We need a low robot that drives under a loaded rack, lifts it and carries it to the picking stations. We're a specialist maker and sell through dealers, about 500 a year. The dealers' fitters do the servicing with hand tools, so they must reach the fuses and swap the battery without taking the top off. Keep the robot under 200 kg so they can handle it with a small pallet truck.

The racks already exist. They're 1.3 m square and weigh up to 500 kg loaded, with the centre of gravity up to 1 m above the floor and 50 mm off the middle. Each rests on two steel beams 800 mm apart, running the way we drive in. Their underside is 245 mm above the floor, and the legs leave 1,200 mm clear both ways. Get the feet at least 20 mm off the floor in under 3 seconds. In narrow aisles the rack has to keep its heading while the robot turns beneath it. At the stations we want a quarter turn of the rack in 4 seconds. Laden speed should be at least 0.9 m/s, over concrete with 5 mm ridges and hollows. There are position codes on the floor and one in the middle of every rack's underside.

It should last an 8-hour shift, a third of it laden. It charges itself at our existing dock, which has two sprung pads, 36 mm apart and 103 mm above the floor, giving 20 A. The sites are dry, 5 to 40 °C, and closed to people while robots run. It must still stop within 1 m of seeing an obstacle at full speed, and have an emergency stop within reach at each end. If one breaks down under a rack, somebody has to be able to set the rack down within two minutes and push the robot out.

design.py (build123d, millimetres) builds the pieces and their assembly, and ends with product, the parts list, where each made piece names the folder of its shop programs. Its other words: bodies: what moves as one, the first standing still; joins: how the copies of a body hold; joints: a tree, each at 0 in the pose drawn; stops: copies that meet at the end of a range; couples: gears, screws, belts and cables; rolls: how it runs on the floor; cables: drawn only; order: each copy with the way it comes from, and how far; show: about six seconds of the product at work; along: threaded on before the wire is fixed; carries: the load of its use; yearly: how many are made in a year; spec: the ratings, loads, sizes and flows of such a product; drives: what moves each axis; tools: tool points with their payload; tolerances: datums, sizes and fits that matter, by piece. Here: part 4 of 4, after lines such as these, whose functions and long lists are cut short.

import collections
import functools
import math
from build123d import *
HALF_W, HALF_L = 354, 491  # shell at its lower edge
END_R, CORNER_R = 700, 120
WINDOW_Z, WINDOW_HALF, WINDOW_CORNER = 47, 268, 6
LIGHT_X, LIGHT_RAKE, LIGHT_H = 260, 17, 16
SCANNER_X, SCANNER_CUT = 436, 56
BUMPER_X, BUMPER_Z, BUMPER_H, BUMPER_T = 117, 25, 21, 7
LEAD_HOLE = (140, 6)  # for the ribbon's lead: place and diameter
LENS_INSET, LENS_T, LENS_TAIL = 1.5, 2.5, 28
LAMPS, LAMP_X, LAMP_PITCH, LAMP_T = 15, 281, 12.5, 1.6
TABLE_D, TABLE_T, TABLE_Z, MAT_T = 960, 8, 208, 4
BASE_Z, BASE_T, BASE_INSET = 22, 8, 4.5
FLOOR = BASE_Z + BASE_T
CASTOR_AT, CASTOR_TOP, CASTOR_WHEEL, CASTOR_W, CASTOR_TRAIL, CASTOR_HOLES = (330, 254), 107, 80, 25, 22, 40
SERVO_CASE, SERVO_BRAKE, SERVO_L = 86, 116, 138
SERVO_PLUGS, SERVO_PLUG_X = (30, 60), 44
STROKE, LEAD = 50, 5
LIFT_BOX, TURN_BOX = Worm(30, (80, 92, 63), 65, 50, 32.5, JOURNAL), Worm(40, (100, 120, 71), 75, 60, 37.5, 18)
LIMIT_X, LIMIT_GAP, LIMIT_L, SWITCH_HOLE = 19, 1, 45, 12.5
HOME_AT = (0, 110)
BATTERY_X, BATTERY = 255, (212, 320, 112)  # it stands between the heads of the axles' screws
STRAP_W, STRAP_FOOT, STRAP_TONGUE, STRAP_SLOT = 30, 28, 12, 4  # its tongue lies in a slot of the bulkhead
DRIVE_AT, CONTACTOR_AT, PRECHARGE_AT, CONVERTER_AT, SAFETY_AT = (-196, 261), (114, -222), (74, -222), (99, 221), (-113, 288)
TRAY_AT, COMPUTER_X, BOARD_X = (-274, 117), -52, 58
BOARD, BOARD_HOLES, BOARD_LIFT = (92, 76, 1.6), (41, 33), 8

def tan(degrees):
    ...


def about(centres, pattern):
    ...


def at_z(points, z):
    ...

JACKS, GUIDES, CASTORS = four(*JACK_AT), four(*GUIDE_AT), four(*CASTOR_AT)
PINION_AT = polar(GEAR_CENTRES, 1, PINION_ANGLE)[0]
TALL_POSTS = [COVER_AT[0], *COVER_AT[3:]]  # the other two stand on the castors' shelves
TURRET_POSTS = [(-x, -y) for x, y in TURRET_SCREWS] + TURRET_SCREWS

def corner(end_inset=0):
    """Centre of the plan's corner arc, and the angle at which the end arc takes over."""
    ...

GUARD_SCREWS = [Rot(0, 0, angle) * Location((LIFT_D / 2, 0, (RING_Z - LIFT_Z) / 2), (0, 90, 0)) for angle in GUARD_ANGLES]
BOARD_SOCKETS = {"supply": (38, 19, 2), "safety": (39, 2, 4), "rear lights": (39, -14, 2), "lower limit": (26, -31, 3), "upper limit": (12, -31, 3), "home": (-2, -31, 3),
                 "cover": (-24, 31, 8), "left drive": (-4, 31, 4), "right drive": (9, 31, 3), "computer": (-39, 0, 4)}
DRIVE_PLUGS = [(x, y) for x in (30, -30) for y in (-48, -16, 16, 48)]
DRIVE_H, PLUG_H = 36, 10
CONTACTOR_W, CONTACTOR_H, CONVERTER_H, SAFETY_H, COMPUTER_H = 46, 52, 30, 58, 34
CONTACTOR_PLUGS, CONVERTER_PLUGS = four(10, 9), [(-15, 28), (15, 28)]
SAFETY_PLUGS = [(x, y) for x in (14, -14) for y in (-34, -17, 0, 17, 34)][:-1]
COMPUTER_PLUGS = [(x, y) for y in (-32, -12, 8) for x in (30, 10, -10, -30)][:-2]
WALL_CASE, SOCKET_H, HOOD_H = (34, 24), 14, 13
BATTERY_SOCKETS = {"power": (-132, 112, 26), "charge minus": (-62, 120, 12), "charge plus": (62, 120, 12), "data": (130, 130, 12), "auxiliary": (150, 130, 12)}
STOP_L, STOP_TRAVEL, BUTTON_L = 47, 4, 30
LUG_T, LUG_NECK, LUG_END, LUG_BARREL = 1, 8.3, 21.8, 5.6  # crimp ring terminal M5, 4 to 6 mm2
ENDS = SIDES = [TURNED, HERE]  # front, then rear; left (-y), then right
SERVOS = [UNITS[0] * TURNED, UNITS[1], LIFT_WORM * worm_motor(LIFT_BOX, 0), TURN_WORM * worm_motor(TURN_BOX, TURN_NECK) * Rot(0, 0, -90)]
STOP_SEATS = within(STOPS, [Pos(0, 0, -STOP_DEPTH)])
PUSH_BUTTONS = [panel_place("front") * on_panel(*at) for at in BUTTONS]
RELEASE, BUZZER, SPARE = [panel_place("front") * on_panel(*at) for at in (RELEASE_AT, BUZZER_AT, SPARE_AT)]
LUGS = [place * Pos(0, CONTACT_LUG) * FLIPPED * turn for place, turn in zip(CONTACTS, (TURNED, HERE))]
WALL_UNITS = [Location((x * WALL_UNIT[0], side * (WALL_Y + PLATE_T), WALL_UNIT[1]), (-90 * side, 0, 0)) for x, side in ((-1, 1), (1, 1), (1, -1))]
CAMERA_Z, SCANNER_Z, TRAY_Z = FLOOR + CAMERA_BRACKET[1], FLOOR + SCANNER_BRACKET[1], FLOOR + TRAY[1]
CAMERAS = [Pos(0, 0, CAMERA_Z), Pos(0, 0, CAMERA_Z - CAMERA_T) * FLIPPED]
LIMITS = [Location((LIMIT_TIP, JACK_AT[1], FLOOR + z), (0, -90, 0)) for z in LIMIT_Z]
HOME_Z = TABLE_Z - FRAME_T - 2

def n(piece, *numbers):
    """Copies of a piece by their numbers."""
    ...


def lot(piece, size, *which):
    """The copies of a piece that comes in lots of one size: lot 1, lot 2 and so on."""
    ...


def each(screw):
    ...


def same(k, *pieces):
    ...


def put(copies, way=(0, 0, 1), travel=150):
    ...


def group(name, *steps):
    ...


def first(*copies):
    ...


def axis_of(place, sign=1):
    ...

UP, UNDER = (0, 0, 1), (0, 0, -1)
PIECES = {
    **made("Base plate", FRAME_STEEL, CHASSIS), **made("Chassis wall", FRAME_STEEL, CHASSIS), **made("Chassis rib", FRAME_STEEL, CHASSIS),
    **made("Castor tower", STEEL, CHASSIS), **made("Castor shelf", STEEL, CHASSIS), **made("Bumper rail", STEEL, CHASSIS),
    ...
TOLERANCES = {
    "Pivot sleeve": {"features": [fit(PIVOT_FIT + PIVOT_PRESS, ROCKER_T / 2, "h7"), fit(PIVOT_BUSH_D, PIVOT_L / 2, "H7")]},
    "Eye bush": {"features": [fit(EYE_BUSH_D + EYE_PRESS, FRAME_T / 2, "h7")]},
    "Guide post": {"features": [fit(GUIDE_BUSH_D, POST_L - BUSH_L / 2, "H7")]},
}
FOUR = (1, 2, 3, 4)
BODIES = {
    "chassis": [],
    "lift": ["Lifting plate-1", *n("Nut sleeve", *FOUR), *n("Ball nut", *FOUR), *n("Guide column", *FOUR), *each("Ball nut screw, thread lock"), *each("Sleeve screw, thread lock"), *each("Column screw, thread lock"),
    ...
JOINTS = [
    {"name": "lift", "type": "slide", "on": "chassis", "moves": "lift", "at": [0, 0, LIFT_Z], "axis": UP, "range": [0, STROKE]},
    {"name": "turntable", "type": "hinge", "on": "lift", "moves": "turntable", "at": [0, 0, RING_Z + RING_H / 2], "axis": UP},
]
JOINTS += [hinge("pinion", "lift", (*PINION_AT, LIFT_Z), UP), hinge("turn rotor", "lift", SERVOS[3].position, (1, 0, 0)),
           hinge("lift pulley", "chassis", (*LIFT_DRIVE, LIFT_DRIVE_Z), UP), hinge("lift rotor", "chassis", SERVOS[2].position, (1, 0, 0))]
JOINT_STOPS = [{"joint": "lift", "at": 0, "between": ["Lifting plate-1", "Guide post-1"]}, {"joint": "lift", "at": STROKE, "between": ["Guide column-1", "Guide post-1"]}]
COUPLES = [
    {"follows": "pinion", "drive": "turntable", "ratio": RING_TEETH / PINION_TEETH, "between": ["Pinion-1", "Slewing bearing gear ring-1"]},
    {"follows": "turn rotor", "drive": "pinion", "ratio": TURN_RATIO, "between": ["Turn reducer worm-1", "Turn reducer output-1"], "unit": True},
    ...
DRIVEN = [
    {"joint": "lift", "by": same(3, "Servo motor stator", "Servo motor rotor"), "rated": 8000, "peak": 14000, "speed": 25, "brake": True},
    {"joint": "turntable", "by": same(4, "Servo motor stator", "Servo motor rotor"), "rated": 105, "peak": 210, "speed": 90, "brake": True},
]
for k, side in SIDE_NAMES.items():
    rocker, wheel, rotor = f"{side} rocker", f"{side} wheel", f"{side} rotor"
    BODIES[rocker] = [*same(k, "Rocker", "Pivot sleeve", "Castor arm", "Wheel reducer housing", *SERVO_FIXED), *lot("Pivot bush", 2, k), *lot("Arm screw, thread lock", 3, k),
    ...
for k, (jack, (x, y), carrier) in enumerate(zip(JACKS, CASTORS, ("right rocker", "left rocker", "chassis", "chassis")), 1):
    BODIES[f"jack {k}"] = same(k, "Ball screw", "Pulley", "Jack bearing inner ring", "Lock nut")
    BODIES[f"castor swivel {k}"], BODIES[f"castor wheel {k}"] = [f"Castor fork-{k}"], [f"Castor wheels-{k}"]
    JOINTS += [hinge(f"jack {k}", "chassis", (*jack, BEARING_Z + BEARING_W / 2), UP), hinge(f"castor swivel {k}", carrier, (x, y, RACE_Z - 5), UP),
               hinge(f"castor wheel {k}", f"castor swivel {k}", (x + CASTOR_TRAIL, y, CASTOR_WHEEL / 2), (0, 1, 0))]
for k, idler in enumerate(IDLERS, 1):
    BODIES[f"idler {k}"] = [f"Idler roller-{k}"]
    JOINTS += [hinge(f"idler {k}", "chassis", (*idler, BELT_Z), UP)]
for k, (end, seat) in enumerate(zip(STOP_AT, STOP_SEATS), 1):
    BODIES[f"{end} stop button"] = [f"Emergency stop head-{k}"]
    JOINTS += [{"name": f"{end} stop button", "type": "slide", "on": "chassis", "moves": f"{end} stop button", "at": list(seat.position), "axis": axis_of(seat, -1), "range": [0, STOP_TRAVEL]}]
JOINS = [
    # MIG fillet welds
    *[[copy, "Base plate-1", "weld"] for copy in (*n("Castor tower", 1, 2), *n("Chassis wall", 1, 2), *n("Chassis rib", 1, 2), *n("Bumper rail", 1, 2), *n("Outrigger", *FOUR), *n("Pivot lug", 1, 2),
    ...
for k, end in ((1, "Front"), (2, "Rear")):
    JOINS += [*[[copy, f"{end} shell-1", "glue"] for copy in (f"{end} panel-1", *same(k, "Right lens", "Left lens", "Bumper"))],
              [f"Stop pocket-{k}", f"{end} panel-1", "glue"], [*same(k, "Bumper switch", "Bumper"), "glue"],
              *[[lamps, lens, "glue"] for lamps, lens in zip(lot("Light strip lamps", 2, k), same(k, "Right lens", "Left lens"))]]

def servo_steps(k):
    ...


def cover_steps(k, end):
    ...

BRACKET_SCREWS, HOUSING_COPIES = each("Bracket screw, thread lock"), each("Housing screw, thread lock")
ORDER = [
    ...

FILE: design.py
    *[step for k in (1, 2) for step in (group(f"strap {k}", first(f"Battery strap-{k}"), put(f"Battery pad-{k}", UNDER)), {"put": [f"@strap {k}"], "path": [[STRAP_TONGUE + 2, 0, 0], [0, 0, 150]]})],
    put(BRACKET_SCREWS[:-2]),
    put([*n("Servo drive", 1, 2), *same(1, "Contactor", "Precharge module", "Converter", "Safety controller")]), put(each("Unit screw, thread lock")),
    put(["Antenna-1", *n("Short cover post", 1, 2), *lot("Tall cover post", len(TALL_POSTS + TURRET_POSTS), 1)]),
    group("lifting plate", first("Lifting plate-1"), put(same(1, "Turn reducer housing", "Turn reducer worm", "Turn reducer output"), UNDER, 60), put(each("Turn reducer screw, thread lock"), UP, 50),
          put("Pinion-1", UP, 40), put("Shaft washer-2", UP, 20), put("Shaft screw, thread lock-2", UP, 30), *servo_steps(4), put("Home switch-1", UP, 60), put("Switch nut-5", UP, 40), put("Switch nut-6", UNDER, 20),
          put("Finger guard-1", UP, 50), *[put(copy, axis_of(place), 20) for copy, place in zip(each("Guard screw, thread lock"), GUARD_SCREWS)]),
    # Sleeves and columns find their places in the plate's clearance holes, and their screws are tightened last, with the lift down.
    put("@lifting plate"), put([*each("Sleeve screw, thread lock"), *each("Column screw, thread lock")], UP, 60),
    put(same(1, "Slewing bearing outer ring", "Slewing bearing gear ring"), UP, 50), put(each("Ring screw, thread lock"), UP, 50),
    *cover_steps(1, "Front"), *cover_steps(2, "Rear"),
    group("frame", first("Support frame-1"), put(n("Eye bush", 1, 2), UNDER, 30)), put("@frame", UP, 50), put(each("Frame screw, thread lock"), UP, 50),
    group("turntable", first("Turntable plate-1"), put(same(1, "Front mat", "Rear mat", "Code plate", "Camera window"), UP, 30)),
    put("@turntable", UP, 50), put(each("Turntable screw, thread lock"), UNDER, 30),
]


# ---------------------------------------------------------------- cables
BEND = 3.3  # radius of a bend, in diameters
POWER, MOTOR, ENCODER, DATA, SAFETY, SIGNAL = [f"{colour} rubber" for colour in ("red", "orange", "green", "blue", "yellow", "grey")]
LEVEL = "level"
TIE_X, TIE_RUN, LOOP_LEG = PINION_AT[0] - TURN_BOX.face - SERVO_L, 32, 10  # the loop's ties; the straights before them and after them


def cable(d, finish, *steps, starts_on="chassis", loop=(-1, 0)):
    """A cable along straight runs with round corners. A step is a point, or the coordinates that change; LEVEL takes that of the next point.
    One that starts on a moving body hangs free between the two places of loop: corner k begins at k - 0.5 and ends at k."""
    points = []
    for k, step in enumerate(steps):
        if isinstance(step, dict):
            ahead = next(later for later in steps[k:] if not isinstance(later, dict))
            step = [new if step.get(axis) == LEVEL else step.get(axis, old) for axis, old, new in zip("xyz", points[-1], ahead)]
        points.append(Vector(step))
    ways = [(b - a).normalized() for a, b in zip(points, points[1:])]
    through = [(0, points[0], ways[0])]
    for k, (corner_point, before, after) in enumerate(zip(points[1:], ways, ways[1:]), 1):
        back = BEND * d * tan(before.get_angle(after) / 2)
        through += [(k - 0.5, corner_point - before * back, before), (k, corner_point + after * back, after)]
    through += [(len(ways), points[-1], ways[-1])]
    held = [(starts_on if k <= loop[0] else "chassis", at, way) for k, at, way in through if not loop[0] < k < loop[1]]
    return {"d": d, "finish": finish, "through": [[body, [round(v, 2) for v in at], [round(v, 4) for v in way]] for body, at, way in held]}


def to(**coordinates):
    return coordinates


def into(plug):
    """The last steps of a cable: over a plug, and down into it."""
    return to(x=plug[0], y=plug[1]), plug


def out_of(place, at, way, run):
    """The first steps of a cable that leaves a placed piece."""
    start = Vector(at)
    return (place * Pos(start)).position, (place * Pos(start + Vector(way) * run)).position


def cover_lead(end, k):
    """Where a lead enters a cover's plug, on the face toward that end of the robot."""
    return (WALL_UNITS[end] * Pos((2 * end - 1) * WALL_CASE[0] / 2, 5 * (k % 4) - 7.5, SOCKET_H + 3.5 + 6 * (k // 4))).position


def socket_lead(end, k):
    """Where a lead leaves a cover's socket, toward the middle."""
    return (WALL_UNITS[end] * Pos((1 - 2 * end) * WALL_CASE[0] / 2, 6 * k - 9, SOCKET_H - 3)).position


def plugs(centre, pattern, height):
    return at_z(about([centre], pattern), height + PLUG_H)


def motor_lead(k, plug, run):
    return out_of(SERVOS[k], (SERVO_PLUG_X, 0, -SERVO_PLUGS[plug]), (1, 0, 0), run)


def drive_plug(side, k):
    x, y, z = plugs(DRIVE_AT, DRIVE_PLUGS, FLOOR + DRIVE_H)[k]
    return x, side * y, z


def light_lead(k, z):
    x, y, _ = corner()
    return out_of(ENDS[k // 2] * Pos(x, y * (-1) ** k, WINDOW_Z + LIGHT_H / 2 + z) * Rot(0, 0, 35 * (-1) ** k), (CORNER_R - LENS_INSET - LENS_T - LAMP_T - 0.6, 0, 0), (-1, 0, 0), 14)


def panel_lead(place):
    return out_of(place, (0, 0, -BUTTON_L), (0, 0, -1), 11)


def service_loop(d, finish, on_lift, tie, wall_y, *on_chassis):
    """A lead that is tied to the turntable motor's end, swings free round the computer in a level half circle, and is tied to the wall half a stroke higher."""
    (y, z), radius = tie, (wall_y - tie[0]) / 2
    moving, fixed = cable(d, finish, *on_lift, (TIE_X + TIE_RUN, y, z), (TIE_X, y, z)), cable(d, finish, (TIE_X, wall_y, z + STROKE / 2), *on_chassis)
    crown = ["chassis", [TIE_X - LOOP_LEG - radius, y + radius, z + STROKE / 2], [0, 1, 0]]  # it only guides the drawn curve
    return {**fixed, "through": [*[["lift", at, way] for _, at, way in moving["through"]], crown, *fixed["through"]]}


FUSE = [(WALL_UNITS[2] * Pos(x * WALL_CASE[0] / 2, y, SOCKET_H + z)).position for x, y, z in ((1, 0, 0), (-1, 4, 4), (-1, -6, -4))]
CONTACTOR = plugs(CONTACTOR_AT, CONTACTOR_PLUGS, FLOOR + CONTACTOR_H)
CONVERTER, CONTROLLER = plugs(CONVERTER_AT, CONVERTER_PLUGS, FLOOR + CONVERTER_H), plugs(SAFETY_AT, SAFETY_PLUGS, FLOOR + SAFETY_H)
COMPUTER = plugs((TRAY_AT[0] + COMPUTER_X, TRAY_AT[1]), COMPUTER_PLUGS, TRAY_Z + COMPUTER_H)
SOCKET = {name: (TRAY_AT[0] + BOARD_X + x, TRAY_AT[1] + y, TRAY_Z + BOARD_LIFT + BOARD[2]) for name, (x, y, _) in BOARD_SOCKETS.items()}
PACK = {name: (BATTERY_X + BATTERY[0] / 2 + 5, y, z) for name, (y, z, _) in BATTERY_SOCKETS.items()}
RIBBON_Z, SCANNER_BACK, SCANNER_LEAD_Z = BUMPER_Z + BUMPER_H / 2, SCANNER_X - 23, SCANNER_Z + 16
CAMERA_LEADS, LIMIT_LEADS = [(place * Pos(-30, 0, 16)).position for place in CAMERAS], [(place * Pos(0, 0, LIMIT_L)).position for place in LIMITS]
PRECHARGE = (*PRECHARGE_AT, FLOOR + SOCKET_H + HOOD_H)
FRONT, REAR = 0, 1

# Rails
#   48 V, battery, 30 A slow fuse, contactor: both servo drives, 20 A lasting and 50 A for a second, in two cores of 4 mm2.
#   The precharge module lies across the contactor, and charges the drives through 22 ohm, with 2.2 A at most, before it closes.
#   48 V, battery, 5 A fuse: the converter. The charging contacts give 20 A to the battery's fused charge input, and are dead away from the dock.
#   One pole of the power button switches the battery's output on, and off after a long press; the other tells the computer to shut down.
#   24 V, converter, 6 A, of which 3.8 A are used: the IO board, with a 6.3 A fuse and one for each branch: computer with cameras 1.1 A; both drives' logic
#   and the four brakes 1.7 A; safety controller with scanners and contactor 0.6 A; lights, buzzer and switches 0.4 A.
#   24 V, battery's auxiliary output, 2 A, live after the main output has shut down: through the third contact of the rear and then of the front stop button,
#   the key switch and the IO board to the drives' brake release inputs, 0.6 A.
#   A spare 24 V battery in the socket beside the key takes this output's place, and the socket's break contact keeps the two apart.
#   5 V, regulator on the IO board, 0.1 A: its controller and RS-485 driver.
# Devices
#   Left wheel and lift motors, with brakes and encoders: left drive. Right wheel and turntable motors, likewise: right drive.
#   Each motor has a power cable (three phases of 30 A peak and two brake cores) and an encoder cable.
#   Both drives, the battery and the safety controller: CAN from the computer. Cameras and scanners' measurements: its Ethernet ports. Antenna: its wireless LAN.
#   Limit and home switches, power and start buttons, lights, buzzer and the safety state: IO board, which talks to the computer over RS-485.
#   Stop buttons, bumper ribbons and the key switch's NC contacts in two channels, the reset button, the contactor's mirror contact, the lower limit and each
#   scanner's stop, warning and ready outputs: safety controller. Its cable to each drive carries quick stop, safe torque off and the wheel encoder's signals.
# Stopping
#   Every stop is of category 1: the motors brake at 1 m/s2, with 27 N m a wheel when laden, into the battery. Safe torque off, the holding brakes and the
#   contactor follow after 1.2 s, at standstill, or at once if the encoders show no slowing. From 1 m/s the robot stands in 0.7 m with all delays.
#   The controller selects the scanners' fields by the encoders' speed and direction: at full speed 2 m ahead slows to 0.3 m/s, and 1 m stops.
#   Below 0.1 m/s, where a stop takes 25 mm, the computer may ask for the dock's field, or with the lift down a rack's, which leave out the dock or the legs.
#   The scanners find obstacles, and aren't rated to protect people: the robot works in a closed area.
# A dead robot
#   The key works only while it is held, locks the drives out, and is dead while a stop button is down, unless a spare battery feeds it.
#   Turned left, it frees both wheels for pushing.
#   Turned right, it frees the lift's brake, and a rack should sink at under 1 mm/s against the motor's shorted windings, if the worm runs back; to be tested.
# Each cover's leads end in one plug, and the two charge leads in the battery's sockets; all are reached with the deck off.
# Cables are tied to the holes in the walls, and to bonded mounts on base and covers and at each free loop; the ties are left out
CABLES = [
    # 48 V
    cable(9, POWER, PACK["power"], to(x=405), to(y=LEVEL, z=LEVEL), FUSE[0]),
    cable(8, POWER, FUSE[1], to(x=250), to(x=190, y=LEVEL), to(x=LEVEL), CONTACTOR[1]),
    cable(8, POWER, CONTACTOR[2], to(z=132), to(x=40, y=-200), to(x=-64), to(x=-124, y=LEVEL), to(x=LEVEL), drive_plug(-1, 2)),
    cable(8, POWER, CONTACTOR[0], to(z=119), to(x=127, y=-175), to(y=236), to(x=66, z=138), to(x=-50), *into(drive_plug(1, 2))),
    cable(5, POWER, FUSE[2], to(x=285), to(z=76), to(x=243), to(z=110), to(x=129), to(y=213), to(x=78), to(y=LEVEL), to(x=LEVEL), CONVERTER[1]),
    cable(4, POWER, PRECHARGE, to(z=72), (CONTACTOR_AT[0] - CONTACTOR_W / 2, CONTACTOR_AT[1], 72)),
    cable(5, POWER, *out_of(LUGS[0], (LUG_END - 8, 0, LUG_BARREL / 2), (1, 0, 0), 30), to(z=LEVEL), to(y=-96), to(x=432), to(y=LEVEL), PACK["charge minus"]),
    cable(5, POWER, *out_of(LUGS[1], (LUG_END - 8, 0, LUG_BARREL / 2), (1, 0, 0), 30), to(z=LEVEL), to(y=96), to(x=414), to(y=LEVEL), PACK["charge plus"]),
    # motors
    cable(7, MOTOR, *motor_lead(0, 0, 76), to(z=127), *into(drive_plug(-1, 1)), starts_on="left rocker", loop=(0, 2)),
    cable(5, ENCODER, *motor_lead(0, 1, 76), to(z=114), *into(drive_plug(-1, 0)), starts_on="left rocker", loop=(0, 2)),
    cable(7, MOTOR, *motor_lead(1, 0, 76), to(z=127), *into(drive_plug(1, 1)), starts_on="right rocker", loop=(0, 2)),
    cable(5, ENCODER, *motor_lead(1, 1, 76), to(z=114), *into(drive_plug(1, 0)), starts_on="right rocker", loop=(0, 2)),
    cable(7, MOTOR, *motor_lead(2, 0, 24), to(x=-220, z=114), to(y=-205), *into(drive_plug(-1, 5))),
    cable(5, ENCODER, *motor_lead(2, 1, 30), to(z=LEVEL), to(x=LEVEL), to(z=110), to(y=LEVEL), drive_plug(-1, 4)),
    # The turntable motor's leads are rated for flexing. Through the whole stroke they keep radii of 8 diameters and more.
    service_loop(7, MOTOR, [*motor_lead(3, 0, 23.5), to(x=-252)], (20, 78.5), 166, to(x=-300), to(x=-262, y=143, z=112), to(x=-223), to(y=200), *into(drive_plug(1, 5))),
    service_loop(5, ENCODER, [*motor_lead(3, 1, 17), to(x=-270, y=42)], (42, 79.5), 157, to(x=-304), to(x=-266, y=134), to(x=-214), to(y=182), to(x=LEVEL, y=LEVEL, z=93), drive_plug(1, 4)),
    # 24 V
    cable(5, POWER, CONVERTER[0], to(z=104), to(y=180), to(z=138), to(x=-141), to(z=100), to(y=LEVEL), to(x=LEVEL), SOCKET["supply"]),
    cable(4, POWER, SOCKET["left drive"], to(z=70), to(y=84), to(x=-255), to(y=42), to(z=36), to(y=-165), to(z=120), to(x=LEVEL), to(y=LEVEL), drive_plug(-1, 7)),
    cable(4, POWER, SOCKET["right drive"], to(z=LEVEL), to(x=-156), to(z=104), to(y=255), to(x=LEVEL), to(y=LEVEL), drive_plug(1, 7)),
    cable(4, POWER, SOCKET["safety"], to(z=112), to(x=-213), to(y=LEVEL), to(x=LEVEL), CONTROLLER[5]),
    cable(4, POWER, PACK["auxiliary"], to(x=399), to(z=94), to(y=213), to(z=LEVEL), to(x=324), to(y=LEVEL), socket_lead(REAR, 0)),
    cable(4, POWER, socket_lead(REAR, 3), to(x=285), to(z=94), to(x=240), to(z=LEVEL), socket_lead(FRONT, 0)),
    # data
    cable(4, DATA, SOCKET["computer"], to(z=104), to(y=LEVEL), to(x=LEVEL), COMPUTER[0]),
    cable(4, DATA, drive_plug(1, 6), to(z=98), to(y=249), to(z=144), to(y=207), to(x=-387), to(y=132), to(x=LEVEL), to(y=LEVEL), COMPUTER[6]),
    cable(4, DATA, drive_plug(-1, 6), to(z=118), to(x=-258), to(y=-237), to(x=-231), to(y=-165), to(z=36), to(x=LEVEL), to(y=66), to(z=104), to(y=LEVEL), COMPUTER[4]),
    cable(4, DATA, PACK["data"], to(x=381), to(z=102), to(y=165), to(x=408), to(z=140), to(y=228), to(x=129), to(z=102), to(y=165), to(x=36), to(z=130), to(x=LEVEL), to(y=LEVEL), COMPUTER[8]),
    cable(4, DATA, CONTROLLER[8], to(z=118), to(x=-171), to(y=270), to(x=-234), to(y=153), to(x=LEVEL), to(y=LEVEL), COMPUTER[9]),
    cable(5, DATA, (-SCANNER_BACK, 12, SCANNER_LEAD_Z), to(x=-396), to(y=LEVEL), to(x=LEVEL), COMPUTER[3]),
    cable(5, DATA, (SCANNER_BACK, -12, SCANNER_LEAD_Z), to(x=366), to(z=102), to(x=402), to(y=114), to(z=144), to(y=225), to(x=111), to(z=102), to(y=165), to(z=136), to(x=LEVEL), to(y=LEVEL), COMPUTER[5]),
    cable(5, DATA, CAMERA_LEADS[0], to(x=-57), to(z=84), to(y=66), to(x=-111), to(y=120), to(z=118), to(x=-219), to(y=LEVEL), to(x=LEVEL), COMPUTER[1]),
    cable(5, DATA, CAMERA_LEADS[1], to(x=-51), to(y=81), to(x=-15), to(y=120), to(x=-105), to(z=124), to(x=-225), to(y=LEVEL), to(x=LEVEL), COMPUTER[2]),
    cable(3, DATA, (CASTORS[3][0] - 14, CASTORS[3][1], CASTOR_TOP + BASE_T + 6), to(x=-393), to(z=144), to(y=LEVEL), to(x=LEVEL), COMPUTER[7]),
    # safety circuit
    cable(5, SAFETY, (-SCANNER_BACK, -12, SCANNER_LEAD_Z), to(x=-366), to(y=78), to(z=86), to(y=165), to(x=-192), to(z=120), to(x=-228), to(y=234), to(x=-171), to(y=LEVEL), to(x=LEVEL), CONTROLLER[6]),
    cable(5, SAFETY, (SCANNER_BACK, 12, SCANNER_LEAD_Z), to(x=396), to(z=102), to(y=129), to(z=144), to(y=219), to(x=72), to(y=261), to(x=-51), to(y=306), to(x=LEVEL), to(y=LEVEL), CONTROLLER[1]),
    cable(5, SAFETY, socket_lead(FRONT, 1), to(x=-165), to(y=LEVEL), to(x=LEVEL), CONTROLLER[7]),
    cable(4, SAFETY, socket_lead(REAR, 1), to(x=237), to(y=243), to(x=-57), to(y=LEVEL), to(x=LEVEL), CONTROLLER[2]),
    cable(5, SAFETY, CONTROLLER[3], to(z=142), to(x=-162), to(y=186), to(z=106), to(y=66), to(z=36), to(y=-165), to(x=-213), to(z=114), to(y=LEVEL), to(x=LEVEL), drive_plug(-1, 3)),
    cable(5, SAFETY, CONTROLLER[4], to(z=138), to(x=-201), to(y=273), to(x=LEVEL), to(y=LEVEL), drive_plug(1, 3)),
    cable(4, SAFETY, CONTROLLER[0], to(z=134), to(y=192), to(x=132), to(y=219), to(z=106), to(y=-183), to(z=78), to(x=LEVEL), to(z=106), to(y=LEVEL), CONTACTOR[3]),
    # switches and lights
    cable(3, SIGNAL, LIMIT_LEADS[0], to(x=-42), to(y=66), to(x=-159), to(y=LEVEL), to(x=LEVEL), SOCKET["lower limit"]),
    cable(3, SIGNAL, LIMIT_LEADS[1], to(x=-33), to(y=162), to(x=LEVEL), to(y=LEVEL), SOCKET["upper limit"]),
    cable(5, SIGNAL, socket_lead(FRONT, 2), to(x=-321), to(y=237), to(x=-399), to(y=201), to(z=94), to(y=LEVEL), to(x=LEVEL), SOCKET["cover"]),
    cable(4, SIGNAL, socket_lead(REAR, 2), to(x=240), to(y=246), to(x=-102), to(z=100), to(x=-150), to(y=147), to(z=72), to(y=LEVEL), to(x=LEVEL), SOCKET["rear lights"]),
    # The home switch's lead rides under the lifting plate, clear of all fixed leads, and takes the motor's loop.
    service_loop(3, SIGNAL, [(*HOME_AT, HOME_Z - LIMIT_L), to(z=143), to(x=-34), to(y=82, z=159.5), to(y=52), to(x=-168), to(y=62.5, z=138), to(z=87), to(x=-225)], (55, 87), 150,
                 to(x=-308), to(x=-280, y=128), to(y=LEVEL), to(x=LEVEL), SOCKET["home"]),
    # in the front cover
    cable(4, SAFETY, *out_of(STOP_SEATS[0], (-11, 0, -38), (-1, 0, 0), 20), to(z=LEVEL), to(x=-468), to(y=126), to(x=-423), to(y=LEVEL), cover_lead(FRONT, 0)),
    cable(3, SAFETY, (-LEAD_HOLE[0], HALF_W, RIBBON_Z), to(y=HALF_W - 15), to(z=118), to(x=-360), to(y=303), to(z=LEVEL), to(x=-387), to(y=LEVEL), cover_lead(FRONT, 4)),
    cable(3, SAFETY, *panel_lead(RELEASE), to(y=LEVEL), to(z=LEVEL), cover_lead(FRONT, 7)),
    cable(2.5, POWER, *panel_lead(SPARE), *out_of(RELEASE, (0, -4.5, -BUTTON_L), (0, 0, -1), 11)[::-1]),
    cable(3, SIGNAL, *panel_lead(PUSH_BUTTONS[0]), to(x=-420), to(y=138), to(z=LEVEL), to(y=LEVEL), cover_lead(FRONT, 1)),
    cable(3, SIGNAL, *panel_lead(PUSH_BUTTONS[1]), to(x=-417), to(z=LEVEL), to(y=LEVEL), cover_lead(FRONT, 2)),
    cable(3, SAFETY, *panel_lead(PUSH_BUTTONS[2]), to(x=-408), to(y=LEVEL), to(z=LEVEL), cover_lead(FRONT, 3)),
    cable(4, SIGNAL, *panel_lead(BUZZER), to(y=-171), to(z=LEVEL), to(y=-129), to(x=-468), to(y=129), to(x=-426), to(y=LEVEL), cover_lead(FRONT, 5)),
    cable(4, SIGNAL, *light_lead(1, 2.2), (-418, 266, 82), to(z=LEVEL), to(x=-426, y=230), to(y=LEVEL), cover_lead(FRONT, 6)),
    cable(4, SIGNAL, *light_lead(0, -2.2), to(x=-426, y=-255), to(y=-201), to(z=122), to(x=-468, y=-90), to(y=90), to(x=-444, y=195), (-426, 250, 108), to(z=LEVEL), *light_lead(1, -2.2)[::-1]),
    # in the rear cover
    cable(4, SAFETY, *out_of(STOP_SEATS[1], (11, 0, -38), (1, 0, 0), 20), to(z=LEVEL), to(y=LEVEL), cover_lead(REAR, 0)),
    cable(3, SAFETY, (LEAD_HOLE[0], HALF_W, RIBBON_Z), to(y=HALF_W - 15), to(x=339), to(z=LEVEL), to(y=315), to(x=387), to(y=LEVEL), cover_lead(REAR, 5)),
    cable(4, SIGNAL, *light_lead(2, 2.2), to(y=264), to(z=LEVEL), to(y=LEVEL), cover_lead(REAR, 7)),
    cable(4, SIGNAL, *light_lead(2, -2.2), to(x=426, y=255), to(z=138), to(x=440, y=205), to(x=467, y=80), to(y=-80), to(x=440, y=-205), to(x=426, y=-255), to(z=LEVEL), *light_lead(3, -2.2)[::-1]),
]


product = {
    "name": "Warehouse lifting mobile robot with turntable",
    "yearly": 500,
    "pieces": PIECES,
    "tolerances": TOLERANCES,
    "bodies": BODIES,
    "joins": JOINS,
    "joints": JOINTS,
    "stops": JOINT_STOPS,
    "couples": COUPLES,
    "drives": DRIVEN,
    "tools": [{"on": "Turntable plate-1", "at": [0, 0, TABLE_Z + TABLE_T], "payload_kg": 500}],
    "rolls": {"along": [-1, 0, 0], "wheels": [["left wheel", "Tyre-1"], ["right wheel", "Tyre-2"], *[[f"castor wheel {k}", f"Castor wheels-{k}"] for k in FOUR]]},
    "carries": [{"on": ["Front mat-1", "Rear mat-1"], "newtons": 4900}],
    "cables": CABLES,
    "order": ORDER,
    "show": [{"move": {"roll": 500}, "seconds": 1.2}, {"move": {"lift": STROKE}, "seconds": 1.5}, {"move": {"turntable": 180}, "seconds": 2},
             {"move": {"roll": 0}, "seconds": 1.2}, {"move": {"lift": 0}, "seconds": 1.5}],
    "spec": {"size": [996, 960, 220], "grams": 160000, "volts": 48, "watts": 170, "run_hours": 8},
}
